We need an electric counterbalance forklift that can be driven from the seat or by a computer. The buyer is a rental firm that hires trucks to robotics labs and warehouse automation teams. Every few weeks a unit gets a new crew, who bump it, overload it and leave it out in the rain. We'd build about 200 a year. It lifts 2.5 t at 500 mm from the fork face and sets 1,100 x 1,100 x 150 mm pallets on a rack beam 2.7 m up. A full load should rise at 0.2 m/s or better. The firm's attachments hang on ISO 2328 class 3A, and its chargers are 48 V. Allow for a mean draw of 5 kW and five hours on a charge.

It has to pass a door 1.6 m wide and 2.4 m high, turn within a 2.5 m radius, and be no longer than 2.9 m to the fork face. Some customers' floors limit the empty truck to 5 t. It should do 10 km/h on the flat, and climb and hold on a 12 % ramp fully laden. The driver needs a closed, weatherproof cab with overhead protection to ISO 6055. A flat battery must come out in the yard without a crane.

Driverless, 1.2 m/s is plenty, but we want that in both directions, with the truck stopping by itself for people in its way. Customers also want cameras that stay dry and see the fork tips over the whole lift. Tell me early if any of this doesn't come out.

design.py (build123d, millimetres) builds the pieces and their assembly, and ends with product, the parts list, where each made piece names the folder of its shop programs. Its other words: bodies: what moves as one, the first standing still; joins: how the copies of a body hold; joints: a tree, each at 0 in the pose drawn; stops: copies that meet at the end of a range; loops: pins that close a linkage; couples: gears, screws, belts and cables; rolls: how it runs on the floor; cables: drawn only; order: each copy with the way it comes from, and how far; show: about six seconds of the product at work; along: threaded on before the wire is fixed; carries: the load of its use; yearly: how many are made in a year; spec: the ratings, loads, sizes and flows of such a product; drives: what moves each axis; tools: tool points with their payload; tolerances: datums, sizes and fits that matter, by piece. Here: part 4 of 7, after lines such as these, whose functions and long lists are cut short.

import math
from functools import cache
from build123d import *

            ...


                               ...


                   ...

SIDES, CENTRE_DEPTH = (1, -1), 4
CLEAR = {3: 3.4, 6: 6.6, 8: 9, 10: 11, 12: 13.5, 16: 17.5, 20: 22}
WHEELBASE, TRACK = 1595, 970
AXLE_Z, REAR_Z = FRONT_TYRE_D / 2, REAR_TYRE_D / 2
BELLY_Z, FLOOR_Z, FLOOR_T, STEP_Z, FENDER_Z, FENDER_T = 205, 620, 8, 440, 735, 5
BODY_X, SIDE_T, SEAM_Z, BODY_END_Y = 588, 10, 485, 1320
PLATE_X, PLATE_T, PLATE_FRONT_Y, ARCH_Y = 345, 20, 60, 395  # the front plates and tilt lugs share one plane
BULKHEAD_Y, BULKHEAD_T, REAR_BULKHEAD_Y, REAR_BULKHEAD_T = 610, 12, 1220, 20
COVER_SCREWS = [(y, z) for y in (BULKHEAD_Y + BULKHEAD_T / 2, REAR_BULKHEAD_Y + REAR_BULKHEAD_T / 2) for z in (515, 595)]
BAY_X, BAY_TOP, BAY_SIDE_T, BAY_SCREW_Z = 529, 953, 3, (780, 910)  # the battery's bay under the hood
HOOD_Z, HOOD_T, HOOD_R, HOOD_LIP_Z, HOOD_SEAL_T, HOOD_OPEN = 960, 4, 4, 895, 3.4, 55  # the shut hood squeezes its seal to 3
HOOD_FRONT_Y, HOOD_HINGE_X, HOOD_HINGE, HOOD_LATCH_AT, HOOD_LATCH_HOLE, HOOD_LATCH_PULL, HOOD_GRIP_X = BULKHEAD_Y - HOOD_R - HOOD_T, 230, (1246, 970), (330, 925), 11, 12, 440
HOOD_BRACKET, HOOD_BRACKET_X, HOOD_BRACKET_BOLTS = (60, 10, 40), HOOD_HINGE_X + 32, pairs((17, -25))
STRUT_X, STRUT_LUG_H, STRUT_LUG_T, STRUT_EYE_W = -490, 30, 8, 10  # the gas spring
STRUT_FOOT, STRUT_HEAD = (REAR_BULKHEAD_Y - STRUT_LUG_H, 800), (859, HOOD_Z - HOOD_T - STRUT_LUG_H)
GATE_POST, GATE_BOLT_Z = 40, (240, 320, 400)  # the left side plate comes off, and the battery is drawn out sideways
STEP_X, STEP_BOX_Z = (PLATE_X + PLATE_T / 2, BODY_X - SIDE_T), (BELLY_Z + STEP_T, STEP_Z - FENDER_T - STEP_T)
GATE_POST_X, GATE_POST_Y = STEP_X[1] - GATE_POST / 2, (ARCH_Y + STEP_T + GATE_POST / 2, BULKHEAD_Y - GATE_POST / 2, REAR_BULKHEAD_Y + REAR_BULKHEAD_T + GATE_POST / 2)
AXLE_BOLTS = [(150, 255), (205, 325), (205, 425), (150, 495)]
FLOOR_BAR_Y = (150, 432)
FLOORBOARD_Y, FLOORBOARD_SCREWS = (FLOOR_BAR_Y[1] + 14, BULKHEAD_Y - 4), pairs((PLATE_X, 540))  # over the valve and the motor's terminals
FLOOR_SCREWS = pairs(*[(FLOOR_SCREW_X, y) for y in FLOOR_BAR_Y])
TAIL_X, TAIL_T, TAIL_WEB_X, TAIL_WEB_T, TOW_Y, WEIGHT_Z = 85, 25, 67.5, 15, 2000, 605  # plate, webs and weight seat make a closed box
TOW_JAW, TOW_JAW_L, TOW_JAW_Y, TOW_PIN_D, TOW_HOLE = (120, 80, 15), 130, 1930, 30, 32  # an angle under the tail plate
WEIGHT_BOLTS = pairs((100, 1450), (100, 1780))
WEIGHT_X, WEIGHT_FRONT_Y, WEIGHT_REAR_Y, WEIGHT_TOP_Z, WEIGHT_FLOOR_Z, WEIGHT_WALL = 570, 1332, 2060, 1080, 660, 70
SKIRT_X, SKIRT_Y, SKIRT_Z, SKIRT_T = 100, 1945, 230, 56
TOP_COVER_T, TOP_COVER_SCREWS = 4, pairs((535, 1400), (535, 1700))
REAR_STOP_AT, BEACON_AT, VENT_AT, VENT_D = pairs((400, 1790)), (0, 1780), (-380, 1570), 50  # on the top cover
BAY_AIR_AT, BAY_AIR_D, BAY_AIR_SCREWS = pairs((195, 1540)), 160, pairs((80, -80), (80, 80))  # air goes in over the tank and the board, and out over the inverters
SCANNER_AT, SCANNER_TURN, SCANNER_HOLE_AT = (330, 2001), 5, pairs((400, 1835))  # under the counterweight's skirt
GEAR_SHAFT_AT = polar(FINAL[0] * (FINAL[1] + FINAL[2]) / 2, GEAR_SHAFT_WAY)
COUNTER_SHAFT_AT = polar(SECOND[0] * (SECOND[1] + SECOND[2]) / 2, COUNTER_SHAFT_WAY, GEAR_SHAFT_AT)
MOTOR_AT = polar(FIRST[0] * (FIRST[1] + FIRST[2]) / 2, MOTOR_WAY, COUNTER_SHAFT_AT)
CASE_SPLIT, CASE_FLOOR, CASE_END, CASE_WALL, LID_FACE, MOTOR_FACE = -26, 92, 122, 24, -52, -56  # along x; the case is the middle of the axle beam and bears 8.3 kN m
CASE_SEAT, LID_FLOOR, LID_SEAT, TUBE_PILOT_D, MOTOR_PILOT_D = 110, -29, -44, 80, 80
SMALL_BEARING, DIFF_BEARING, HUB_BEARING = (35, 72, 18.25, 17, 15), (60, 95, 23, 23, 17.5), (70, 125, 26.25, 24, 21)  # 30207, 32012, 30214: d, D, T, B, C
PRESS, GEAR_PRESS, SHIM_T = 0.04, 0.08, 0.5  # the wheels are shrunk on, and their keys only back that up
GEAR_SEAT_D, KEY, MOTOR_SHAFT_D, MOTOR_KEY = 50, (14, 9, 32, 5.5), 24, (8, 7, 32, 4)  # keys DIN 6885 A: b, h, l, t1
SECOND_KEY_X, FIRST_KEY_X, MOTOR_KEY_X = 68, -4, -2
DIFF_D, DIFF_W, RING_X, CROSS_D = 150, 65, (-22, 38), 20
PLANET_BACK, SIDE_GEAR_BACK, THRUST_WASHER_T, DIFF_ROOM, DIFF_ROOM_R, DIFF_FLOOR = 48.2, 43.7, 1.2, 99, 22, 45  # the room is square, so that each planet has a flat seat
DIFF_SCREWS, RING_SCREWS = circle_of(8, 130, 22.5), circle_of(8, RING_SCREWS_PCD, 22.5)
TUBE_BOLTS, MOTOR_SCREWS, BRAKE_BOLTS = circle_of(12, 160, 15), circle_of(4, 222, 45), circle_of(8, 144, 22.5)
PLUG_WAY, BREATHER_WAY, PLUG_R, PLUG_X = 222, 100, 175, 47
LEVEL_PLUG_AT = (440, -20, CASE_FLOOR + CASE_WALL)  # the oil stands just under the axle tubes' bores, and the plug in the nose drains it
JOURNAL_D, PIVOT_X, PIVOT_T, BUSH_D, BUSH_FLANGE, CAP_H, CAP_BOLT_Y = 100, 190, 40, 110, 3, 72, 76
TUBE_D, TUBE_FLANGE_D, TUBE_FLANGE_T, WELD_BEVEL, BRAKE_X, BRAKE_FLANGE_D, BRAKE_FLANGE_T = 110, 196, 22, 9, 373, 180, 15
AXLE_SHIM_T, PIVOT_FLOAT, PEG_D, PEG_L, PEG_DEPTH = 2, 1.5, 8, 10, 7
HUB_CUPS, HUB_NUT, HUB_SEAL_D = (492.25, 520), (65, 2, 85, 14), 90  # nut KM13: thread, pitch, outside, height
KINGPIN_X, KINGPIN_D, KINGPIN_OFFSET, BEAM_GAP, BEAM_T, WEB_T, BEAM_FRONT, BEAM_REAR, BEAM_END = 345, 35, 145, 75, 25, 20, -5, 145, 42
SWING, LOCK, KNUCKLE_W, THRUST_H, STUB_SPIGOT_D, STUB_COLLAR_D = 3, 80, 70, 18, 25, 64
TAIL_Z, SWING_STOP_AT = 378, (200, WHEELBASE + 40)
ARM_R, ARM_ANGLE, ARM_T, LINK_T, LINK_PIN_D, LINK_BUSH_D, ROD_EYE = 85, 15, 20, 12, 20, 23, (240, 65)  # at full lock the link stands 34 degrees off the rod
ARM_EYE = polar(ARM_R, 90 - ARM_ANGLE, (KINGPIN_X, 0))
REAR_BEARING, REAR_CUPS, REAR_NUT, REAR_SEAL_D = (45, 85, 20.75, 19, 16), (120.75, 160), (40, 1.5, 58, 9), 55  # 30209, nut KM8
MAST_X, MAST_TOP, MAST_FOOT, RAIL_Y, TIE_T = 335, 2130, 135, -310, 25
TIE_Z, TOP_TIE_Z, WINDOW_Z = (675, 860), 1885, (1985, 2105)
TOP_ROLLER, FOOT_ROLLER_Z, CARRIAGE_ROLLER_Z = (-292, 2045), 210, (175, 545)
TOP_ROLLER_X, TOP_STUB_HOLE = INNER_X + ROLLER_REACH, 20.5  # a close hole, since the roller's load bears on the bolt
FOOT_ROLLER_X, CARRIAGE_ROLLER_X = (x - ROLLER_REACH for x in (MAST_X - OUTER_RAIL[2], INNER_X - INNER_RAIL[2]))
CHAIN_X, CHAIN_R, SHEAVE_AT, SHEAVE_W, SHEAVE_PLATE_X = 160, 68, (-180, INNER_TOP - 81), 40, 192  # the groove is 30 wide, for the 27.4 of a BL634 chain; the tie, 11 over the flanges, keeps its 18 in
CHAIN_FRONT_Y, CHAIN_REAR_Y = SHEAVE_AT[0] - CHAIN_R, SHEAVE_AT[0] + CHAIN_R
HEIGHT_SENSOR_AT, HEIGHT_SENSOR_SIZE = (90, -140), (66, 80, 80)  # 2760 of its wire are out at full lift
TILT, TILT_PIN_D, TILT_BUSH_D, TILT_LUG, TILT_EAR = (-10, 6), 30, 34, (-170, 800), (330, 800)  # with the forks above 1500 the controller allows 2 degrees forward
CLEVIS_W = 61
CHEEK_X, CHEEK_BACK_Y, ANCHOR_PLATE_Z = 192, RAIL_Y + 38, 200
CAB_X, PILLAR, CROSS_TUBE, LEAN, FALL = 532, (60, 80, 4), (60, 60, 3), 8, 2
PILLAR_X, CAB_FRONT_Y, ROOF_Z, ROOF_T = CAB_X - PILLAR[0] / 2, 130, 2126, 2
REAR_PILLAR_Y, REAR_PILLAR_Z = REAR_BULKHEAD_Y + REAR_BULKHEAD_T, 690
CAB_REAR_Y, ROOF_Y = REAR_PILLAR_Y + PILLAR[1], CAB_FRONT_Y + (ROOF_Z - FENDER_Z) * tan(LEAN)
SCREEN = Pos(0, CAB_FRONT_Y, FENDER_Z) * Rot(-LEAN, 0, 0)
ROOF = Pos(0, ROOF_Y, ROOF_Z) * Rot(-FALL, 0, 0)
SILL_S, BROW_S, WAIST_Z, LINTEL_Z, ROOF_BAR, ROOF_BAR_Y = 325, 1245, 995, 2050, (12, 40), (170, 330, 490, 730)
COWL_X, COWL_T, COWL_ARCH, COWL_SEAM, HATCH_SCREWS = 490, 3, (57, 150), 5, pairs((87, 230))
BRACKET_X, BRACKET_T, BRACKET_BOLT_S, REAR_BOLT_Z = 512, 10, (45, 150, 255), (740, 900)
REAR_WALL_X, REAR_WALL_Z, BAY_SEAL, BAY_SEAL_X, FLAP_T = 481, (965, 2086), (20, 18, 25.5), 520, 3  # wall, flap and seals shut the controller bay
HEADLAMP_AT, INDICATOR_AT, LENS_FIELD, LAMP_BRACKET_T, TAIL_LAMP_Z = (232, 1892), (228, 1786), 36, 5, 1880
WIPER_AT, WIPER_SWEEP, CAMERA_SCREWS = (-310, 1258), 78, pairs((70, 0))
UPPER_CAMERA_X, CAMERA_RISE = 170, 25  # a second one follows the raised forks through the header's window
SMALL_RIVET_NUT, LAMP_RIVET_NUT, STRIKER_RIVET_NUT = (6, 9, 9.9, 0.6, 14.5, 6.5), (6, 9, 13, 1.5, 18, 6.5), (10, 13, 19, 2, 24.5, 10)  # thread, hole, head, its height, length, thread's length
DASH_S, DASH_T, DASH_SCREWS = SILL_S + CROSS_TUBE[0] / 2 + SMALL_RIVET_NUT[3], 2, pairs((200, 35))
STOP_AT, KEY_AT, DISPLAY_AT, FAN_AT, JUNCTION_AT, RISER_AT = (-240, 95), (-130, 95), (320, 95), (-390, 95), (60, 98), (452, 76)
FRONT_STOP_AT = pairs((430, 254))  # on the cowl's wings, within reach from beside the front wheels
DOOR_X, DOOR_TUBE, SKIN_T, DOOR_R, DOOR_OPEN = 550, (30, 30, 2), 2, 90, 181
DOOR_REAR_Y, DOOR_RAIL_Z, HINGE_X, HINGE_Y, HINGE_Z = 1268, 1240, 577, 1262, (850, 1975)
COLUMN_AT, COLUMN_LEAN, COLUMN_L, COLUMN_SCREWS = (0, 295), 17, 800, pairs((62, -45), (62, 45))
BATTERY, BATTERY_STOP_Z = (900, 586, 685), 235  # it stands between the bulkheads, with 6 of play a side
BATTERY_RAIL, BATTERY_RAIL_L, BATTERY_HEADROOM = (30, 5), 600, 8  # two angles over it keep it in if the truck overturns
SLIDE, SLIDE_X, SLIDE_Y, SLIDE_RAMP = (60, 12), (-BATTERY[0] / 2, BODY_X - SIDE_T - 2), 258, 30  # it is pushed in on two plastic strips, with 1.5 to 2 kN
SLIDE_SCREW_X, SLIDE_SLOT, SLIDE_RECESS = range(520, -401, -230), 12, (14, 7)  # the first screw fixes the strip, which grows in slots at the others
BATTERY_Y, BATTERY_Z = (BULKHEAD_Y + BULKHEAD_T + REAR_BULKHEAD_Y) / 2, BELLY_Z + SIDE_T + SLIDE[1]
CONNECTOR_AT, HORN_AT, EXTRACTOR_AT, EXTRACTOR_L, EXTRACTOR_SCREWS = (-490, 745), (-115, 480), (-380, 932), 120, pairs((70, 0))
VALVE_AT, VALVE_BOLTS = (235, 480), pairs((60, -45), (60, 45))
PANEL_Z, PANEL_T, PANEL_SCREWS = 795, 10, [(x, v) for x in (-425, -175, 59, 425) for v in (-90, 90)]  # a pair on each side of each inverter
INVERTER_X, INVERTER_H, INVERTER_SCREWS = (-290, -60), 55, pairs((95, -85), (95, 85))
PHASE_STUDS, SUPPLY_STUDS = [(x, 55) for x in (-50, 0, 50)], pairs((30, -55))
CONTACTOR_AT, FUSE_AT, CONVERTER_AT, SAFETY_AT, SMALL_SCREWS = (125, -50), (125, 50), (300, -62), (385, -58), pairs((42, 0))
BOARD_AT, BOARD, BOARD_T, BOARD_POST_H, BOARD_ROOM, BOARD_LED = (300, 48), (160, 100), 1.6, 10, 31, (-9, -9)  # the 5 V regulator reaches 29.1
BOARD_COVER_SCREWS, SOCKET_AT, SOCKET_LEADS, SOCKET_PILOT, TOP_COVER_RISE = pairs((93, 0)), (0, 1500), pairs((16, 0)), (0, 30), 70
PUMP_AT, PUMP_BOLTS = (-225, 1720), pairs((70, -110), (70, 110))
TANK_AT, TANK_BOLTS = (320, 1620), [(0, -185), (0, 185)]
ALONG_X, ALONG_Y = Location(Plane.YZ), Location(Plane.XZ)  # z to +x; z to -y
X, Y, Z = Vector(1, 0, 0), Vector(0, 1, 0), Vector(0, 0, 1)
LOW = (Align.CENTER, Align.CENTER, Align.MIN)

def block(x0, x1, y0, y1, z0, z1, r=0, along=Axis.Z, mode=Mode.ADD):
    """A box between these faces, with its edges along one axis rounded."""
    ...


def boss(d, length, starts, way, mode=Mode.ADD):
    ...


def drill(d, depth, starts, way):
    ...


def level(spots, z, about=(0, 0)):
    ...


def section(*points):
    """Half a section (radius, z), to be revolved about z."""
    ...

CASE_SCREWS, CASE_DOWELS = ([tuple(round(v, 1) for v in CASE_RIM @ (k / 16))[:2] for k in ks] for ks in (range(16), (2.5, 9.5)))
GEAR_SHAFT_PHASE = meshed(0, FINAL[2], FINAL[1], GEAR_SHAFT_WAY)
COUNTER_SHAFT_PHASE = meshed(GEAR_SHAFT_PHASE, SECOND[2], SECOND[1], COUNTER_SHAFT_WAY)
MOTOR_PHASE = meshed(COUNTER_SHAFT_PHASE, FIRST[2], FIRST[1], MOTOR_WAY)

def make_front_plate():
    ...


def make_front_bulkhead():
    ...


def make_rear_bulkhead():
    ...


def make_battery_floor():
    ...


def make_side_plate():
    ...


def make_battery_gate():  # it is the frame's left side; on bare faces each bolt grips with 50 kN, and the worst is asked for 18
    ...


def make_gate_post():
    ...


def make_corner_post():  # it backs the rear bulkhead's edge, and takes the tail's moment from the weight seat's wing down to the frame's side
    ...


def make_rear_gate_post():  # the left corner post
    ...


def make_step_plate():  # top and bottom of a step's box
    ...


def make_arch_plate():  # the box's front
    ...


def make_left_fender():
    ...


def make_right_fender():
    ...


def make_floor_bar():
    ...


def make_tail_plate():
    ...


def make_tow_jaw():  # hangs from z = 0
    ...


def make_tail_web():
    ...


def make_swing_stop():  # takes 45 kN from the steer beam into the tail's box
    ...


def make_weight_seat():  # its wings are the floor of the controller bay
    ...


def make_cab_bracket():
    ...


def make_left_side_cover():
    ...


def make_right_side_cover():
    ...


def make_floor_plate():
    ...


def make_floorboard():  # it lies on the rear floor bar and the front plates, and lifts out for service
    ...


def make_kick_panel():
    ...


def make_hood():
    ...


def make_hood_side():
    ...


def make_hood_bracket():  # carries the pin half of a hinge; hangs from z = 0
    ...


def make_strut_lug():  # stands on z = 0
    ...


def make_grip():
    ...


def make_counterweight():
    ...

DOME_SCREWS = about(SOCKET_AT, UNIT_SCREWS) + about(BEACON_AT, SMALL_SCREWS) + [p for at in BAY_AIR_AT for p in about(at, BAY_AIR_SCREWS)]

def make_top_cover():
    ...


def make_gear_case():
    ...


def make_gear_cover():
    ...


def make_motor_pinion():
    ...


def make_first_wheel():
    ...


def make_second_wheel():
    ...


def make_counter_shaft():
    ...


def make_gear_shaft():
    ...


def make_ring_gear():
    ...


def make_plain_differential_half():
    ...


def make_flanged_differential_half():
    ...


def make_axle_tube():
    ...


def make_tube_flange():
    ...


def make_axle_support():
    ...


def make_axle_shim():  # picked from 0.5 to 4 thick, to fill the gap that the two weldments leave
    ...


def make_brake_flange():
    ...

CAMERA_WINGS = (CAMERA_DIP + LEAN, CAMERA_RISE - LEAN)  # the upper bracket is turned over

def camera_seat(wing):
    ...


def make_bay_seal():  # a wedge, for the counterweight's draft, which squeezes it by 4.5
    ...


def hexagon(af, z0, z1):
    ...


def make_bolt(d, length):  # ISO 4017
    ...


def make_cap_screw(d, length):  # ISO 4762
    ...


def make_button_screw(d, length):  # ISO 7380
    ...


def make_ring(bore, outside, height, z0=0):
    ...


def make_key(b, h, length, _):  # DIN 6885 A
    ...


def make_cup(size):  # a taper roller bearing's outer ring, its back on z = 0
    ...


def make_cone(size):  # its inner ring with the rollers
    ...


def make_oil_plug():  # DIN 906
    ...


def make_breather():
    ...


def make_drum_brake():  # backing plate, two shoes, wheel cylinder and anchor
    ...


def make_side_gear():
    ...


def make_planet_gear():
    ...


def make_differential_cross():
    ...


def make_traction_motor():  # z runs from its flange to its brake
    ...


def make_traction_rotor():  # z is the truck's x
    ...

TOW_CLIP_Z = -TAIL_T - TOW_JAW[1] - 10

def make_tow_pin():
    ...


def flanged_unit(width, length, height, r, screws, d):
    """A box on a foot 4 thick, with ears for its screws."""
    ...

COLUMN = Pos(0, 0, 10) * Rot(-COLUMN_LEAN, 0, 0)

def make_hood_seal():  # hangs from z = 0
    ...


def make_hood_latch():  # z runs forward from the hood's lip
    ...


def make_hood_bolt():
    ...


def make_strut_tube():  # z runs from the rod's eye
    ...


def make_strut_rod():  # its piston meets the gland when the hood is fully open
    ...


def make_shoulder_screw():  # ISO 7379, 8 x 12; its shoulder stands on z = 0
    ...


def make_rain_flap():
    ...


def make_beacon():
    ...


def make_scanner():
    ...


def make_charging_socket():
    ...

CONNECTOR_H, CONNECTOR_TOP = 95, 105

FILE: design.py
def make_battery_plug():  # it is pulled out by its handle to isolate the truck
    with BuildPart() as plug:
        block(2, 32, -19.9, 19.9, 36.1, CONNECTOR_H - 6.1)
        block(32, CONNECTOR_TOP, -28, 28, 30, CONNECTOR_H, 5, Axis.X)
        block(CONNECTOR_TOP - 10, CONNECTOR_TOP + 45, -28, -20, 30, CONNECTOR_H, 10, Axis.Y)
        block(CONNECTOR_TOP, CONNECTOR_TOP + 33, -28, -20, 38, CONNECTOR_H - 8, 6, Axis.Y, Mode.SUBTRACT)
    return plug.part


def make_extractor():
    with BuildPart() as fan:
        add(flanged_unit(120, 52, EXTRACTOR_L, 6, EXTRACTOR_SCREWS, 6))
        block(-50, 50, -20, 20, 0, 30, 6, mode=Mode.SUBTRACT)
    return fan.part


def make_vent():
    r = VENT_D / 2
    with BuildPart() as vent:
        revolve(section((r - 3, -20), (r, -20), (r, 0), (r + 12, 0), (r + 12, 3), (r, 3), (r, 50), (48, 42), (48, 24), (51, 24), (51, 46, 4), (0, 62), (0, 58), (r - 3, 52)), Axis.Z)
        for way in (X, Y):
            drill(24, VENT_D + 2, [Z * 36 - way * (r + 1)], way)
    return vent.part


def make_air_hood(fan):  # the air passes under its skirt and over its upstand, where no rain follows
    r, top, post = BAY_AIR_D / 2, 100, BAY_AIR_SCREWS[0][0]
    with BuildPart() as hood:
        block(-r - 35, r + 35, -r - 35, r + 35, 30, top, 25)
        fillet(hood.faces().sort_by(Axis.Z)[-1].edges(), 5)
        block(-r - 32, r + 32, -r - 32, r + 32, 30, top - 3, 22, mode=Mode.SUBTRACT)
        block(-post - 15, post + 15, -post - 15, post + 15, 0, 4, 15)
        boss(16, top - 3, level(BAY_AIR_SCREWS, 0), Z)
        boss(BAY_AIR_D + 6, 60, [(0, 0, 0)], Z)
        drill(BAY_AIR_D, 60, [(0, 0, 0)], Z)
        drill(6, 10, level(BAY_AIR_SCREWS, 0), Z)
        if fan:
            boss(70, 45, [(0, 0, 0)], Z)
            for turn in (0, 90):
                Box(BAY_AIR_D + 2, 6, 10, rotation=(0, 0, turn), align=LOW)
    return hood.part


def make_inverter():
    with BuildPart() as inverter:
        add(flanged_unit(170, 188, INVERTER_H, 8, INVERTER_SCREWS, 6))
        boss(16, 14, level([*PHASE_STUDS, *SUPPLY_STUDS], INVERTER_H), Z)
        block(52, 76, -20, 20, INVERTER_H, INVERTER_H + 14, 3)
    return inverter.part


def make_switchgear(height):
    with BuildPart() as unit:
        add(flanged_unit(64, 60, height, 6, SMALL_SCREWS, 6))
        boss(12, 14, level(pairs((18, 0)), height), Z)
    return unit.part


CHARGE_STUD = (0, 20)


def make_fuse_holder():
    with BuildPart() as holder:
        add(make_switchgear(36))
        boss(12, 14, level([CHARGE_STUD], 36), Z)
    return holder.part


def make_board_post():
    with BuildPart() as post:
        add(hexagon(5.5, 0, BOARD_POST_H))
        boss(3, 6, [(0, 0, 0)], -Z)
        drill(3, 7, [(0, 0, BOARD_POST_H)], -Z)
    return post.part


PUMP_Z = 125


def make_pump_motor():
    with BuildPart() as motor:
        boss(200, 330, [(-165, 0, PUMP_Z)], X)
        fillet(motor.edges().filter_by(GeomType.CIRCLE), 12)
        block(-90, 90, -128, 128, 0, 12, 10)
        block(-80, 80, -55, 55, 12, 60)
        block(-100, 0, -45, 45, PUMP_Z + 85, PUMP_Z + 125, 6)
        drill(CLEAR[10], 12, level(PUMP_BOLTS, 0), Z)
    return motor.part


def make_gear_pump():
    with BuildPart() as pump:
        boss(130, 20, [(165, 0, PUMP_Z)], X)
        block(185, 305, -45, 45, PUMP_Z - 55, PUMP_Z + 55, 25, Axis.X)
    return pump.part

def make_oil_tank():
    with BuildPart() as tank:
        block(-125, 125, -160, 160, 0, 340, 40)
        fillet(tank.faces().sort_by(Axis.Z)[-1].edges(), 20)
        block(-30, 30, -200, 200, 0, 12, 10)
        boss(56, 36, [(30, 70, 340)], Z)
        boss(90, 30, [(0, -70, 340)], Z)
        drill(CLEAR[10], 12, level(TANK_BOLTS, 0), Z)
    return tank.part


def make_control_valve():  # inlet with priority valve, lift, tilt and outlet sections
    with BuildPart() as valve:
        block(-75, 75, -60, 60, 0, 10, 6)
        with Locations((0, 0, 10)):
            with GridLocations(38, 0, 4, 1):
                Box(36, 64, 80, align=LOW)
        block(-74, 74, -28, 28, 10, 84)
        boss(34, 170, [(x, -85, 55) for x in (-19, 19)], Y)
        boss(22, 40, [(-19, 17, 88)], Z)  # the pressure sensor in the lift port
        drill(CLEAR[10], 10, level(VALVE_BOLTS, 0), Z)
    return valve.part


# Catalogue units

THRUST_BALL_BEARING_BORE = 35  # bore of the shaft washer
THRUST_BALL_BEARING_OD = 62  # outside diameter of the housing washer
THRUST_BALL_BEARING_H = 18  # height
THRUST_BALL_BEARING_HB = 37  # bore of the housing washer, clear of the shaft
THRUST_BALL_BEARING_R = 1  # smallest corner radius of the washers
THRUST_BALL_BEARING_BALL = 10.319  # ball diameter
THRUST_BALL_BEARING_N = 13  # balls


def thrust_ball_bearing_helper(bore, outside):
    with BuildPart() as washer:
        Cylinder(outside / 2, (THRUST_BALL_BEARING_H - 0.55 * THRUST_BALL_BEARING_BALL) / 2, align=(Align.CENTER, Align.CENTER, Align.MIN))
        Cylinder(bore / 2, THRUST_BALL_BEARING_H, mode=Mode.SUBTRACT)
        fillet(washer.edges().filter_by(GeomType.CIRCLE).group_by(Axis.Z)[0], THRUST_BALL_BEARING_R)
        with Locations((0, 0, THRUST_BALL_BEARING_H / 2 + 0.02 * THRUST_BALL_BEARING_BALL - 0.02)):
            Torus((THRUST_BALL_BEARING_BORE + THRUST_BALL_BEARING_OD) / 4, 0.52 * THRUST_BALL_BEARING_BALL, mode=Mode.SUBTRACT)  # the groove that the balls run in
    return washer.part


def make_thrust_ball_bearing_housing_washer():
    return thrust_ball_bearing_helper(THRUST_BALL_BEARING_HB, THRUST_BALL_BEARING_OD)


def make_thrust_ball_bearing_balls():
    with BuildPart() as balls:
        Cylinder((THRUST_BALL_BEARING_BORE + THRUST_BALL_BEARING_OD) / 4 + 0.58 * THRUST_BALL_BEARING_BALL, 0.35 * THRUST_BALL_BEARING_BALL)  # the cage
        Cylinder((THRUST_BALL_BEARING_BORE + THRUST_BALL_BEARING_OD) / 4 - 0.58 * THRUST_BALL_BEARING_BALL, THRUST_BALL_BEARING_H, mode=Mode.SUBTRACT)
        with PolarLocations((THRUST_BALL_BEARING_BORE + THRUST_BALL_BEARING_OD) / 4, THRUST_BALL_BEARING_N):
            Sphere(THRUST_BALL_BEARING_BALL / 2)
    return Pos(0, 0, THRUST_BALL_BEARING_H / 2) * balls.part


def make_thrust_ball_bearing_shaft_washer():
    return Location((0, 0, THRUST_BALL_BEARING_H), (180, 0, 0)) * thrust_ball_bearing_helper(THRUST_BALL_BEARING_BORE, THRUST_BALL_BEARING_OD - 0.2)


WELD_ON_HINGE_L = 120  # length
WELD_ON_HINGE_D = 20  # barrel diameter
WELD_ON_HINGE_PIN = 12  # pin diameter
WELD_ON_HINGE_LIFT = 43  # height that the door lifts to come off
WELD_ON_HINGE_RING = 2  # thickness of the brass ring between the halves
WELD_ON_HINGE_NIPPLE = 0  # 1 if the upper half has a grease nipple M6, else 0


def weld_on_hinge_helper(side):
    """Half a barrel with its rounded end; side -1 is the lower half."""
    long = (WELD_ON_HINGE_L - WELD_ON_HINGE_RING) / 2
    with BuildPart() as half:
        with Locations(Location((0, side * (WELD_ON_HINGE_L - long) / 2, WELD_ON_HINGE_D / 2), (90, 0, 0))):
            Cylinder(WELD_ON_HINGE_D / 2, long)
        fillet(half.edges().filter_by(GeomType.CIRCLE).sort_by(lambda e: side * e.center().Y)[-1], WELD_ON_HINGE_D * 0.36)
    return half.part


def make_weld_on_hinge_lower_half():
    with BuildPart() as half:
        add(weld_on_hinge_helper(-1))
        with Locations(Location((0, (WELD_ON_HINGE_LIFT - WELD_ON_HINGE_RING) / 2, WELD_ON_HINGE_D / 2), (90, 0, 0))):
            Cylinder(WELD_ON_HINGE_PIN / 2, WELD_ON_HINGE_LIFT + WELD_ON_HINGE_RING)
        chamfer(half.edges().filter_by(GeomType.CIRCLE).sort_by(Axis.Y)[-1], WELD_ON_HINGE_PIN * 0.15)
    return half.part


def make_weld_on_hinge_upper_half():
    with BuildPart() as half:
        add(weld_on_hinge_helper(1))
        with Locations(Location((0, WELD_ON_HINGE_LIFT / 2, WELD_ON_HINGE_D / 2), (90, 0, 0))):
            Cylinder(WELD_ON_HINGE_PIN / 2 + 0.1, WELD_ON_HINGE_LIFT + 2, mode=Mode.SUBTRACT)
        if WELD_ON_HINGE_NIPPLE:
            with Locations((0, WELD_ON_HINGE_L / 4, WELD_ON_HINGE_D - 0.5)):
                Cylinder(3.8, 3.5, align=(Align.CENTER, Align.CENTER, Align.MIN))
                Cylinder(2.2, 8, align=(Align.CENTER, Align.CENTER, Align.MIN))
                with Locations((0, 0, 7)):
                    Cylinder(3.2, 2.5, align=(Align.CENTER, Align.CENTER, Align.MIN))
                Cylinder(1, 20, mode=Mode.SUBTRACT)  # the grease's way to the pin
    return half.part


def make_weld_on_hinge_ring():
    with BuildPart() as ring:
        with Locations(Location((0, 0, WELD_ON_HINGE_D / 2), (90, 0, 0))):
            Cylinder(WELD_ON_HINGE_D / 2, WELD_ON_HINGE_RING - 0.04)
            Cylinder(WELD_ON_HINGE_PIN / 2 + 0.1, WELD_ON_HINGE_RING, mode=Mode.SUBTRACT)
    return ring.part


EMERGENCY_STOP_D = 22  # threaded body in the hole
EMERGENCY_STOP_COLLAR = 29.5  # collar diameter
EMERGENCY_STOP_COLLAR_H = 11  # collar height
EMERGENCY_STOP_HEAD = 40  # mushroom head diameter
EMERGENCY_STOP_HEAD_H = 19  # head height
EMERGENCY_STOP_RISE = 39  # head's top above the panel, without a key
EMERGENCY_STOP_TRAVEL = 5  # travel to the latch
EMERGENCY_STOP_KEY_D = 0  # lock barrel in the head, 0 for twist release
EMERGENCY_STOP_PANEL = 2  # panel thickness that it is drawn for
EMERGENCY_STOP_MAX_PANEL = 5  # thickest panel
EMERGENCY_STOP_NUT = 29  # fixing ring diameter
EMERGENCY_STOP_NUT_H = 6  # fixing ring height
EMERGENCY_STOP_DEEP = 47  # depth behind the panel's front, without solder tabs
EMERGENCY_STOP_BLOCK_W = 10  # width of one contact block
EMERGENCY_STOP_BLOCK_L = 38  # length of the contact blocks
EMERGENCY_STOP_BLOCKS = 2  # contact blocks side by side
EMERGENCY_STOP_SCREW = 5.5  # head of a terminal screw, turned from behind (0: solder tabs)
EMERGENCY_STOP_TERM_W = 0  # solder tab's width (0: screw terminals)
EMERGENCY_STOP_TERM_T = 0  # solder tab's thickness
EMERGENCY_STOP_TERM_L = 0  # solder tab's length


def make_emergency_stop_body():
    with BuildPart() as body:
        Cylinder(EMERGENCY_STOP_COLLAR / 2, EMERGENCY_STOP_COLLAR_H, align=(Align.CENTER, Align.CENTER, Align.MIN))
        fillet(body.edges().group_by(Axis.Z)[-1], 1.2)
        Cylinder(EMERGENCY_STOP_D / 2, EMERGENCY_STOP_MAX_PANEL + EMERGENCY_STOP_NUT_H + 2, rotation=(180, 0, 0), align=(Align.CENTER, Align.CENTER, Align.MIN))
        with Locations((0, 0, EMERGENCY_STOP_COLLAR_H)):
            Cylinder(0.41 * EMERGENCY_STOP_D + 0.15, 2 * EMERGENCY_STOP_TRAVEL + 2, mode=Mode.SUBTRACT)  # the head's stem slides here
    return body.part


def make_emergency_stop_head():
    with BuildPart() as head:
        with Locations((0, 0, EMERGENCY_STOP_RISE - EMERGENCY_STOP_HEAD_H / 2)):
            Cylinder(EMERGENCY_STOP_HEAD / 2, EMERGENCY_STOP_HEAD_H)
        fillet(head.edges().group_by(Axis.Z)[-1], 0.5 * EMERGENCY_STOP_HEAD_H)
        fillet(head.edges().group_by(Axis.Z)[0], 1.5)
        with Locations((0, 0, EMERGENCY_STOP_COLLAR_H - 0.8)):
            Cylinder(0.41 * EMERGENCY_STOP_D, EMERGENCY_STOP_RISE - EMERGENCY_STOP_COLLAR_H - 2, align=(Align.CENTER, Align.CENTER, Align.MIN))
        if EMERGENCY_STOP_KEY_D:
            with Locations((0, 0, EMERGENCY_STOP_RISE - 1)):
                Cylinder(EMERGENCY_STOP_KEY_D / 2, 5, align=(Align.CENTER, Align.CENTER, Align.MIN))
            with Locations((0, 0, EMERGENCY_STOP_RISE + 4)):
                Box(2, 0.55 * EMERGENCY_STOP_KEY_D, 6, mode=Mode.SUBTRACT)  # keyway
        else:
            with BuildSketch(Plane.XY.offset(EMERGENCY_STOP_RISE)):  # arrows that show the way to turn
                for a in (0, 120, 240):
                    SlotArc(CenterArc((0, 0), 0.19 * EMERGENCY_STOP_HEAD, a, 60), 0.035 * EMERGENCY_STOP_HEAD)
                    with Locations(Location((0.19 * EMERGENCY_STOP_HEAD * math.cos(math.radians(a)), 0.19 * EMERGENCY_STOP_HEAD * math.sin(math.radians(a)), 0), (0, 0, a + 30))):
                        RegularPolygon(0.07 * EMERGENCY_STOP_HEAD, 3)
            extrude(amount=-0.7, mode=Mode.SUBTRACT)
    return head.part


def make_emergency_stop_nut():
    with BuildPart() as nut:
        with Locations((0, 0, -EMERGENCY_STOP_PANEL - EMERGENCY_STOP_NUT_H / 2)):
            Cylinder(EMERGENCY_STOP_NUT / 2, EMERGENCY_STOP_NUT_H)
            with PolarLocations(EMERGENCY_STOP_NUT / 2, 12):
                Cylinder(0.05 * EMERGENCY_STOP_NUT, EMERGENCY_STOP_NUT_H, mode=Mode.SUBTRACT)
            Cylinder(EMERGENCY_STOP_D / 2, EMERGENCY_STOP_NUT_H, mode=Mode.SUBTRACT)
    return nut.part


def make_emergency_stop_contacts():
    top = -EMERGENCY_STOP_MAX_PANEL - EMERGENCY_STOP_NUT_H - 2
    with BuildPart() as contacts:
        with Locations((0, 0, top - 3)):
            Box(EMERGENCY_STOP_COLLAR, EMERGENCY_STOP_COLLAR, 6)  # coupling on the body's end
        fillet(contacts.edges().filter_by(Axis.Z), 2)
        with Locations((0, 0, (top - 6 - EMERGENCY_STOP_DEEP) / 2)):
            with GridLocations(EMERGENCY_STOP_BLOCK_W, 0, EMERGENCY_STOP_BLOCKS, 1):
                Box(EMERGENCY_STOP_BLOCK_W - 0.3, EMERGENCY_STOP_BLOCK_L, EMERGENCY_STOP_DEEP + top - 6)
        if EMERGENCY_STOP_SCREW:
            with GridLocations(EMERGENCY_STOP_BLOCK_W, EMERGENCY_STOP_BLOCK_L, EMERGENCY_STOP_BLOCKS, 2):
                with Locations((0, 0, 8 - EMERGENCY_STOP_DEEP)):
                    Box(4.5, 12, 4.5, mode=Mode.SUBTRACT)  # the wire goes in at the block's end
            with GridLocations(EMERGENCY_STOP_BLOCK_W, EMERGENCY_STOP_BLOCK_L - 10, EMERGENCY_STOP_BLOCKS, 2):
                with Locations((0, 0, -EMERGENCY_STOP_DEEP)):
                    Cylinder(EMERGENCY_STOP_SCREW / 2 + 0.5, 6, mode=Mode.SUBTRACT)
                with Locations((0, 0, 2.2 - EMERGENCY_STOP_DEEP)):
                    Cylinder(EMERGENCY_STOP_SCREW / 2, 2.4)  # terminal screw, sunk
                with Locations((0, 0, 1 - EMERGENCY_STOP_DEEP)):
                    Box(EMERGENCY_STOP_SCREW, 1, 1.6, mode=Mode.SUBTRACT)
        else:
            with Locations((0, 0, -EMERGENCY_STOP_DEEP - EMERGENCY_STOP_TERM_L / 2)):
                with GridLocations(EMERGENCY_STOP_BLOCK_W, EMERGENCY_STOP_BLOCK_L - 1.6 * EMERGENCY_STOP_TERM_W, EMERGENCY_STOP_BLOCKS, 2):
                    Box(EMERGENCY_STOP_TERM_W, EMERGENCY_STOP_TERM_T, EMERGENCY_STOP_TERM_L)
    return contacts.part


WRAPPED_BUSH_CH = 1  # length of the 20 degree lead-in outside


def make_wrapped_bush(bore, outside, length):  # ISO 3547
    with BuildPart() as bush:
        Cylinder(outside / 2, length, align=LOW)
        chamfer(bush.edges().filter_by(GeomType.CIRCLE), WRAPPED_BUSH_CH, WRAPPED_BUSH_CH * tan(20), reference=bush.faces().filter_by(GeomType.CYLINDER)[0])
        Cylinder(bore / 2, length, align=LOW, mode=Mode.SUBTRACT)
        chamfer(bush.edges().filter_by(GeomType.CIRCLE).filter_by(lambda e: abs(e.radius - bore / 2) < 0.01), 0.1 * (outside - bore))
        with Locations((0, -outside / 2, 0)):
            Box(0.1 + 0.008 * outside, outside, length, align=LOW, mode=Mode.SUBTRACT)  # the joint
    return bush.part


def make_grease_nipple():  # DIN 71412 A, M6
    with BuildPart() as nipple:
        revolve(section((0, -5.5), (2.4, -5.5), (3, -4.9), (3, 3), (2.45, 4.4), (2.45, 5.8), (3.25, 6.8), (3.25, 7.9), (1.6, 10.5), (0, 10.5)), Axis.Z)
        add(hexagon(7, 0, 3))
        drill(2.5, 8.5, [(0, 0, -5.5)], Z)
    return nipple.part


R_CLIP_D, R_CLIP_L = 6, 118  # wire, and length overall


def make_r_clip():  # DIN 11024, on the tow pin; its straight leg lies on x
    grip, loop, bend, y = (TOW_PIN_D + R_CLIP_D) / 2 + 0.05, 2.4 * R_CLIP_D, 2 * R_CLIP_D, 3.2 * R_CLIP_D
    x = math.sqrt((grip + bend) ** 2 - y ** 2)
    back = -x - math.sqrt((bend + loop) ** 2 - (y - loop) ** 2)
    f, g, tip = loop / (loop + bend), grip / (grip + bend), R_CLIP_L + back - loop - R_CLIP_D / 2
    with BuildPart() as clip:
        with BuildLine() as wire:
            Line((tip, 0), (back, 0))
            a = TangentArc((back, 0), (back + f * (-x - back), loop + f * (y - loop)), tangent=(-1, 0))
            b = TangentArc(a @ 1, (-g * x, g * y), tangent=a % 1)
            c = TangentArc(b @ 1, (g * x, g * y), tangent=b % 1)
            TangentArc(c @ 1, (x + 0.77 * bend, y - 0.64 * bend), tangent=c % 1)  # the lip
        with BuildSketch(Plane((tip, 0, 0), z_dir=(-1, 0, 0))):
            Circle(R_CLIP_D / 2)
        sweep(path=wire.line)
    return clip.part


# Where the pieces lie

HALF_TURNS = [Rot(0, 0, a) for a in (0, 180)]
OUTWARD = [turn * ALONG_X for turn in HALF_TURNS]  # z away from the truck's middle
INWARD, FLIP, OVER, REARWARD = OUTWARD[::-1], [Rot(0, 0, 0), Rot(0, 180, 0)], Rot(180, 0, 0), Rot(-90, 0, 0)
AXLE = Pos(0, 0, AXLE_Z) * ALONG_X
ENDS = [Pos(0, 0, AXLE_Z) * way for way in OUTWARD]
GEAR_SHAFT, COUNTER_SHAFT, ROTOR = (AXLE * Pos(*at) * Rot(0, 0, a) for at, a in ((GEAR_SHAFT_AT, GEAR_SHAFT_PHASE), (COUNTER_SHAFT_AT, COUNTER_SHAFT_PHASE), (MOTOR_AT, MOTOR_PHASE)))
MOTOR = AXLE * Pos(*MOTOR_AT, MOTOR_FACE) * FLIP[1]
SHAFT_BEARINGS = [AXLE * Pos(*at) * seat for at in (GEAR_SHAFT_AT, COUNTER_SHAFT_AT) for seat in (Pos(0, 0, CASE_SEAT) * OVER, Pos(0, 0, LID_SEAT))]
DIFF_BEARINGS = [end * Pos(0, 0, CASE_SEAT) * OVER for end in ENDS]
PLANETS = [AXLE * Rot(0, 0, 90 * k) * Rot(0, 90, 0) for k in range(4)]
HUB_BEARINGS = [end * seat for end in ENDS for seat in (Pos(0, 0, HUB_CUPS[0]) * OVER, Pos(0, 0, HUB_CUPS[1]))]
BEAM = Pos(0, WHEELBASE, REAR_Z)
TOW_PIN = Pos(0, TOW_Y, TAIL_Z + TAIL_T) * Rot(0, 0, -90)
KINGPINS = [BEAM * Pos(s * KINGPIN_X, 0, 0) for s in SIDES]
THRUSTS = [pin * Pos(0, 0, BEAM_GAP - THRUST_H) for pin in KINGPINS]
STUBS = [pin * way for pin, way in zip(KINGPINS, OUTWARD)]
REAR_BEARINGS = [stub * seat for stub in STUBS for seat in (Pos(0, 0, REAR_CUPS[0]) * OVER, Pos(0, 0, REAR_CUPS[1]))]
LINK_Z, LINK_WAY = (ARM_T + LINK_T) / 2 + 0.3, math.degrees(math.atan2(ARM_EYE[1] - ROD_EYE[1], ARM_EYE[0] - ROD_EYE[0]))
LINK_PINS = [BEAM * Pos(s * x, y, LINK_Z + LINK_T / 2) for s in SIDES for x, y in (ROD_EYE, ARM_EYE)]
FOOT_ROLLERS = [Pos(s * FOOT_ROLLER_X, RAIL_Y, FOOT_ROLLER_Z) * way for s, way in zip(SIDES, OUTWARD)]
TOP_ROLLERS = [Pos(s * TOP_ROLLER_X, *TOP_ROLLER) * way for s, way in zip(SIDES, INWARD)]
CARRIAGE_ROLLERS = [Pos(s * CARRIAGE_ROLLER_X, RAIL_Y, z) * way for z in CARRIAGE_ROLLER_Z for s, way in zip(SIDES, OUTWARD)]
ROLLERS = FOOT_ROLLERS + TOP_ROLLERS + CARRIAGE_ROLLERS
SHEAVES = [Pos(s * (CHAIN_X + SHEAVE_W / 2), *SHEAVE_AT) * way for s, way in zip(SIDES, INWARD)]
ANCHORS = [Pos(s * CHAIN_X, y, z + TIE_T) for y, z in ((CHAIN_REAR_Y, TIE_Z[1]), (CHAIN_FRONT_Y, ANCHOR_PLATE_Z)) for s in SIDES]
PIVOTS = [Pos(s * PIVOT_X, 0, 0) * AXLE for s in SIDES]
TILTS = [Pos(s * PLATE_X, *TILT_EAR) * Rot(90, 0, 0) * turn for s, turn in zip(SIDES, HALF_TURNS)]
TILT_PINS = [Pos(s * (PLATE_X + CLEVIS_W / 2), *at) * way for at in (TILT_EAR, TILT_LUG) for s, way in zip(SIDES, OUTWARD)]
HEIGHT_SENSOR = Pos(*HEIGHT_SENSOR_AT, TIE_Z[0] + TIE_T)
DOORS = [Pos(DOOR_X, 0, 0), Pos(-HINGE_X, HINGE_Y) * Rot(0, 0, -DOOR_OPEN) * Pos(HINGE_X - DOOR_X, -HINGE_Y)]
DOOR_FACE = DOOR_TUBE[0] / 2
HINGES = [Pos(s * HINGE_X, HINGE_Y, z) * ALONG_Y * Pos(0, 0, -WELD_ON_HINGE_D / 2) for z in HINGE_Z for s in SIDES]
LATCHES = [door * Pos(0, 0, DOOR_RAIL_Z) * flip for door, flip in zip(DOORS, FLIP)]
FLOOR_TOP = FLOOR_Z + FLOOR_T
WHEEL = Pos(*COLUMN_AT, FLOOR_TOP) * COLUMN * Pos(0, 0, COLUMN_L)
DASH = SCREEN * Pos(0, 0, DASH_S)
STOP, JUNCTION = DASH * Pos(*STOP_AT, DASH_T), DASH * Pos(*JUNCTION_AT) * OVER
REAR_WINDOW = Pos(0, CAB_REAR_Y + SKIN_T, 0) * Rot(0, 0, 180)
TAIL_LAMPS = [Pos(s * PILLAR_X, CAB_REAR_Y + LAMP_RIVET_NUT[3], TAIL_LAMP_Z) * REARWARD for s in SIDES]
CAMERA_BRACKETS = [SCREEN * Pos(x, CROSS_TUBE[0] + SMALL_RIVET_NUT[3], BROW_S) * flip for x, flip in zip((0, UPPER_CAMERA_X), FLIP)]
CAMERA_FEET = [bracket * REARWARD for bracket in CAMERA_BRACKETS]
CAMERAS = [bracket * camera_seat(wing) * OVER for bracket, wing in zip(CAMERA_BRACKETS, CAMERA_WINGS)]
HEADER_PANE, ROOF_PANE = SCREEN * Pos(0, -COWL_T, 0), ROOF * Pos(0, 0, ROOF_T) * REARWARD
DOME_Z = WEIGHT_TOP_Z + TOP_COVER_RISE + TOP_COVER_T
STOPS, KEY_SWITCH = [STOP, *[Pos(*at, DOME_Z) for at in REAR_STOP_AT], *[SCREEN * Pos(x, -COWL_T, s) * ALONG_Y for x, s in FRONT_STOP_AT]], DASH * Pos(*KEY_AT, DASH_T)
SCANNERS = [Pos(s * SCANNER_AT[0], SCANNER_AT[1], SKIRT_Z) * Rot(0, 0, -s * SCANNER_TURN) * OVER for s in SIDES]
HOOD_HINGES = [Pos(s * HOOD_HINGE_X, *HOOD_HINGE) * Rot(0, 0, s * 90) * Pos(0, 0, -WELD_ON_HINGE_D / 2) for s in SIDES]  # their pins point at each other
HOOD_BRACKETS = [Pos(s * HOOD_BRACKET_X, REAR_PILLAR_Y, HOOD_Z) for s in SIDES]
HOOD_LATCH = Pos(HOOD_LATCH_AT[0], HOOD_FRONT_Y, HOOD_LATCH_AT[1]) * ALONG_Y
STRUT_WAY = Vector(0, STRUT_HEAD[0] - STRUT_FOOT[0], STRUT_HEAD[1] - STRUT_FOOT[1]).normalized()
STRUT, STRUT_LUG_X = Location(Plane((STRUT_X, *STRUT_FOOT), x_dir=X, z_dir=STRUT_WAY)), STRUT_X + (STRUT_EYE_W + STRUT_LUG_T) / 2 + 1
BATTERY_RAILS = [Pos(0, BATTERY_Y, BATTERY_Z + BATTERY[2] + BATTERY_HEADROOM) * turn * Pos(0, BULKHEAD_Y + BULKHEAD_T - BATTERY_Y) for turn in HALF_TURNS]
SLIDES = [Pos(0, BATTERY_Y + s * SLIDE_Y, BELLY_Z + SIDE_T) for s in SIDES]
SLIDE_SEATS = [slide * Pos(x, 0) for slide in SLIDES for x in SLIDE_SCREW_X]
HUB_WASHERS, REAR_WASHERS = ([place * Pos(0, 0, z) for place in places] for places, z in ((ENDS, HUB_CUPS[1] + HUB_BEARING[2]), (STUBS, REAR_CUPS[1] + REAR_BEARING[2])))
CONNECTOR = Pos(CONNECTOR_AT[0], BULKHEAD_Y + BULKHEAD_T, CONNECTOR_AT[1]) * REARWARD * Rot(0, 0, -90)
EXTRACTOR = Pos(EXTRACTOR_AT[0], REAR_PILLAR_Y, EXTRACTOR_AT[1]) * REARWARD
WIPER = SCREEN * Pos(WIPER_AT[0], 0, WIPER_AT[1]) * ALONG_Y
PANEL = Pos(0, REAR_PILLAR_Y + PANEL_T, PANEL_Z) * REARWARD
SAFETY = PANEL * Pos(*SAFETY_AT) * Rot(0, 0, 90)
VALVE = Pos(VALVE_AT[0], BULKHEAD_Y, VALVE_AT[1]) * ALONG_Y
HEADLAMP, INDICATOR = (95, 145), (75, 52)
HEADLAMPS, INDICATORS = ([Pos(s * (CAB_X - size[0] / 2), *at) * Rot(0, 90 - 90 * s, 0) for s in SIDES] for size, at in ((HEADLAMP, HEADLAMP_AT), (INDICATOR, INDICATOR_AT)))


def at_each(places, piece):
    return [place * piece for place in places]


def spread(places, spots, z=0, turn=Rot()):
    return [place * Pos(u, v, z) * turn for place in places for u, v in spots]


def both(x, y=0, z=0, turns=(Rot(), Rot())):
    return [Pos(s * x, y, z) * turn for s, turn in zip(SIDES, turns)]


if __name__ == "__main__":
    assembly = Compound(children=[
        *at_each(both(PLATE_X), make_front_plate()),  # Front plate
        Pos(0, BULKHEAD_Y, 0) * make_front_bulkhead(),  # Front bulkhead-1
        Pos(0, REAR_BULKHEAD_Y, 0) * make_rear_bulkhead(),  # Rear bulkhead-1
        Pos(0, BATTERY_Y, BELLY_Z) * make_battery_floor(),  # Battery floor-1
        Pos(SIDE_T / 2 - BODY_X, 0, 0) * make_side_plate(),  # Side plate-1
        Pos(BODY_X - SIDE_T / 2, 0, 0) * make_battery_gate(),  # Battery gate-1
        *at_each([Pos(GATE_POST_X, y) for y in GATE_POST_Y[:2]], make_gate_post()),  # Gate post
        Pos(GATE_POST_X, GATE_POST_Y[2]) * make_rear_gate_post(),  # Rear gate post-1
        Pos(-GATE_POST_X, GATE_POST_Y[2]) * make_corner_post(),  # Corner post-1
        *at_each([Pos(BODY_X, y, z) * ALONG_X for y in GATE_POST_Y for z in GATE_BOLT_Z], make_bolt(20, 40)),  # Gate bolt
        *at_each([p for z in (BELLY_Z, STEP_BOX_Z[1]) for p in both(sum(STEP_X) / 2, (ARCH_Y + BULKHEAD_Y) / 2, z)], make_step_plate()),  # Step plate
        *at_each(both(sum(STEP_X) / 2, ARCH_Y, STEP_BOX_Z[0]), make_arch_plate()),  # Arch plate
        Pos() * make_left_fender(),  # Left fender-1
        Pos() * make_right_fender(),  # Right fender-1
        *at_each([Pos(0, y, FLOOR_Z) for y in FLOOR_BAR_Y], make_floor_bar()),  # Floor bar
        Pos(0, 0, TAIL_Z) * make_tail_plate(),  # Tail plate-1
        *at_each(both(TAIL_WEB_X), make_tail_web()),  # Tail web
        *at_each(both(0, SWING_STOP_AT[1], 0, HALF_TURNS), make_swing_stop()),  # Swing stop
        Pos(0, TOW_JAW_Y, TAIL_Z) * make_tow_jaw(),  # Tow jaw-1
        Pos(0, 0, WEIGHT_Z) * make_weight_seat(),  # Weight seat-1
        *at_each([SCREEN * p for p in both(BRACKET_X, -BRACKET_T / 2, -BRACKET_T / 2 * tan(LEAN))], make_cab_bracket()),  # Cab bracket
        Pos() * make_left_side_cover(),  # Left side cover-1
        Pos() * make_right_side_cover(),  # Right side cover-1
        *at_each([p for y, z in COVER_SCREWS for p in both(BODY_X, y, z, OUTWARD)], make_button_screw(6, 12)),  # Side cover screw
        Pos(0, 0, FLOOR_Z) * make_floor_plate(),  # Floor plate-1
        Pos(0, 0, FLOOR_Z) * make_floorboard(),  # Floorboard-1
        *at_each(spread([Pos()], FLOOR_SCREWS + FLOORBOARD_SCREWS, FLOOR_TOP), make_button_screw(8, 20)),  # Floor screw
        Pos() * make_kick_panel(),  # Kick panel-1
        Pos() * make_hood(),  # Hood-1
        Pos(0, 0, HOOD_Z - HOOD_T) * make_hood_seal(),  # Hood seal-1
        *at_each(HOOD_HINGES, make_weld_on_hinge_lower_half()),  # Hood hinge foot
        *at_each(HOOD_HINGES, make_weld_on_hinge_ring()),  # Hood hinge ring
        *at_each(HOOD_HINGES, make_weld_on_hinge_upper_half()),  # Hood hinge head
        *at_each(HOOD_BRACKETS, make_hood_bracket()),  # Hood bracket
        *at_each([bracket * Pos(u, HOOD_BRACKET[1], v) * REARWARD for bracket in HOOD_BRACKETS for u, v in HOOD_BRACKET_BOLTS], make_bolt(8, 25)),  # Hood bracket bolt
        HOOD_LATCH * make_hood_latch(),  # Hood latch-1
        HOOD_LATCH * make_hood_bolt(),  # Hood latch bolt-1
        Pos(HOOD_GRIP_X, HOOD_FRONT_Y, HOOD_LATCH_AT[1]) * ALONG_Y * make_grip(),  # Hood grip-1
        *at_each([Pos(STRUT_LUG_X, REAR_BULKHEAD_Y, STRUT_FOOT[1]) * ALONG_Y, Pos(STRUT_LUG_X, STRUT_HEAD[0], HOOD_Z - HOOD_T) * OVER], make_strut_lug()),  # Strut lug
        STRUT * make_strut_tube(),  # Gas spring tube-1
        STRUT * make_strut_rod(),  # Gas spring rod-1
        *at_each([Pos(STRUT_LUG_X - STRUT_LUG_T / 2, *at) * OUTWARD[1] for at in (STRUT_FOOT, STRUT_HEAD)], make_shoulder_screw()),  # Strut screw
        *at_each(both(BAY_X + BAY_SIDE_T / 2), make_hood_side()),  # Hood side
        *at_each([p for y, _ in COVER_SCREWS[::2] for z in BAY_SCREW_Z for p in both(BAY_X + BAY_SIDE_T, y, z, OUTWARD)], make_button_screw(6, 12)),  # Hood screw
        Pos() * make_counterweight(),  # Counterweight-1
        *at_each(spread([Pos()], WEIGHT_BOLTS, WEIGHT_FLOOR_Z), make_bolt(20, 80)),  # Counterweight bolt
        Pos() * make_top_cover(),  # Top cover-1
        *at_each(spread([Pos()], TOP_COVER_SCREWS, WEIGHT_TOP_Z + TOP_COVER_T), make_ring(8.4, 24, 2)),  # Top cover washer
        *at_each(spread([Pos()], TOP_COVER_SCREWS, WEIGHT_TOP_Z + TOP_COVER_T + 2), make_button_screw(8, 20)),  # Top cover screw
        Pos(*SOCKET_AT, DOME_Z) * make_charging_socket(),  # Charging socket-1
        Pos(*BEACON_AT, DOME_Z) * make_beacon(),  # Beacon-1
        Pos(*VENT_AT, DOME_Z) * make_vent(),  # Vent-1
        Pos(*BAY_AIR_AT[0], DOME_Z) * make_air_hood(fan=True),  # Bay fan-1
        Pos(*BAY_AIR_AT[1], DOME_Z) * make_air_hood(fan=False),  # Bay air outlet-1
        Pos() * make_rain_flap(),  # Rain flap-1

        *at_each(both(BAY_SEAL_X, CAB_REAR_Y), make_bay_seal()),  # Bay seal
        *at_each(SCANNERS, make_scanner()),  # Safety scanner
        *at_each(spread(SCANNERS, SMALL_SCREWS, 4), make_cap_screw(6, 16)),  # Scanner screw
        *at_each(spread([Pos()], DOME_SCREWS, WEIGHT_TOP_Z + TOP_COVER_RISE, OVER), make_ring(6.4, 18, 1.6)),  # Socket washer
        *at_each(spread([Pos()], DOME_SCREWS, WEIGHT_TOP_Z + TOP_COVER_RISE - 1.6, OVER), make_button_screw(6, 12)),  # Socket screw
        TOW_PIN * make_tow_pin(),  # Tow pin-1
        TOW_PIN * Pos(0, 0, TOW_CLIP_Z) * make_r_clip(),  # Tow pin clip-1

        AXLE * make_gear_case(),  # Gear case-1
        AXLE * make_gear_cover(),  # Gear cover-1
        *at_each(spread([AXLE], CASE_DOWELS, CASE_SPLIT - 12), make_ring(0, 10, 24)),  # Case dowel
        *at_each(spread([AXLE], CASE_SCREWS, LID_FACE, OVER), make_cap_screw(12, 50)),  # Case screw
        AXLE * Location(Plane((*polar(PLUG_R, PLUG_WAY), PLUG_X), z_dir=polar(1, PLUG_WAY))) * make_oil_plug(),  # Oil plug-1
        AXLE * Pos(*LEVEL_PLUG_AT) * make_oil_plug(),  # Oil plug-2
        AXLE * Location(Plane((*polar(PLUG_R, BREATHER_WAY), PLUG_X), z_dir=polar(1, BREATHER_WAY))) * make_breather(),  # Breather-1
        *at_each([AXLE * Pos(*at, CASE_SEAT) for at in (GEAR_SHAFT_AT, COUNTER_SHAFT_AT)], make_ring(56, 71.8, SHIM_T)),  # Shaft shim
        AXLE * Pos(0, 0, CASE_SEAT) * make_ring(75, 94.8, SHIM_T),  # Differential shim-1
        MOTOR * make_traction_motor(),  # Traction motor-1
        ROTOR * make_traction_rotor(),  # Traction rotor-1
        *at_each(spread([MOTOR], MOTOR_SCREWS, 14), make_cap_screw(10, 30)),  # Motor screw
        ROTOR * Pos(MOTOR_SHAFT_D / 2 - MOTOR_KEY[3], 0, MOTOR_KEY_X) * make_key(*MOTOR_KEY),  # Motor key-1
        ROTOR * make_motor_pinion(),  # Motor pinion-1
        COUNTER_SHAFT * make_counter_shaft(),  # Counter shaft-1
        COUNTER_SHAFT * make_first_wheel(),  # First gear-1
        GEAR_SHAFT * make_gear_shaft(),  # Gear shaft-1
        GEAR_SHAFT * make_second_wheel(),  # Second gear-1
        *at_each([shaft * Pos(GEAR_SEAT_D / 2 - KEY[3], 0, x) for shaft, x in ((GEAR_SHAFT, SECOND_KEY_X), (COUNTER_SHAFT, FIRST_KEY_X))], make_key(*KEY)),  # Gear key
        *at_each(SHAFT_BEARINGS, make_cup(SMALL_BEARING)),  # Shaft bearing cup
        *at_each(SHAFT_BEARINGS, make_cone(SMALL_BEARING)),  # Shaft bearing cone
        AXLE * make_ring_gear(),  # Ring gear-1
        AXLE * make_plain_differential_half(),  # Plain differential half-1
        AXLE * OVER * make_flanged_differential_half(),  # Flanged differential half-1
        *at_each(spread([AXLE], DIFF_SCREWS, DIFF_W), make_cap_screw(10, 80)),  # Differential screw
        *at_each(spread([AXLE], RING_SCREWS, RING_X[1] - 14), make_cap_screw(12, 60)),  # Ring gear screw
        AXLE * make_differential_cross(),  # Differential cross-1
        *at_each(PLANETS, make_planet_gear()),  # Planet gear
        *at_each(PLANETS, make_ring(CROSS_D + 0.2, 50, THRUST_WASHER_T, PLANET_BACK)),  # Planet washer
        *at_each(ENDS, make_ring(58.2, 85, THRUST_WASHER_T, SIDE_GEAR_BACK)),  # Side gear washer
        *at_each(ENDS, make_side_gear()),  # Side gear
        *at_each(DIFF_BEARINGS, make_cup(DIFF_BEARING)),  # Differential bearing cup
        *at_each(DIFF_BEARINGS, make_cone(DIFF_BEARING)),  # Differential bearing cone
        *at_each(ENDS, make_axle_tube()),  # Axle tube
        *at_each([end * Pos(0, 0, CASE_END) for end in ENDS], make_tube_flange()),  # Tube flange
        *at_each(both(PLATE_X - PLATE_T - AXLE_SHIM_T), make_axle_support()),  # Axle support
        *at_each(both(PLATE_X - (PLATE_T + AXLE_SHIM_T) / 2), make_axle_shim()),  # Axle shim
        *at_each([end * Pos(0, 0, BRAKE_X) for end in ENDS], make_brake_flange()),  # Brake flange
        *at_each(spread(ENDS, TUBE_BOLTS, CASE_END + TUBE_FLANGE_T), make_bolt(12, 50)),  # Tube bolt
        *at_each([Pos(s * (PLATE_X + PLATE_T / 2), y, z) * way for s, way in zip(SIDES, OUTWARD) for y, z in AXLE_BOLTS], make_bolt(20, 45)),  # Axle bolt
        *at_each([end * Pos(0, 0, BRAKE_X) for end in ENDS], make_drum_brake()),  # Drum brake
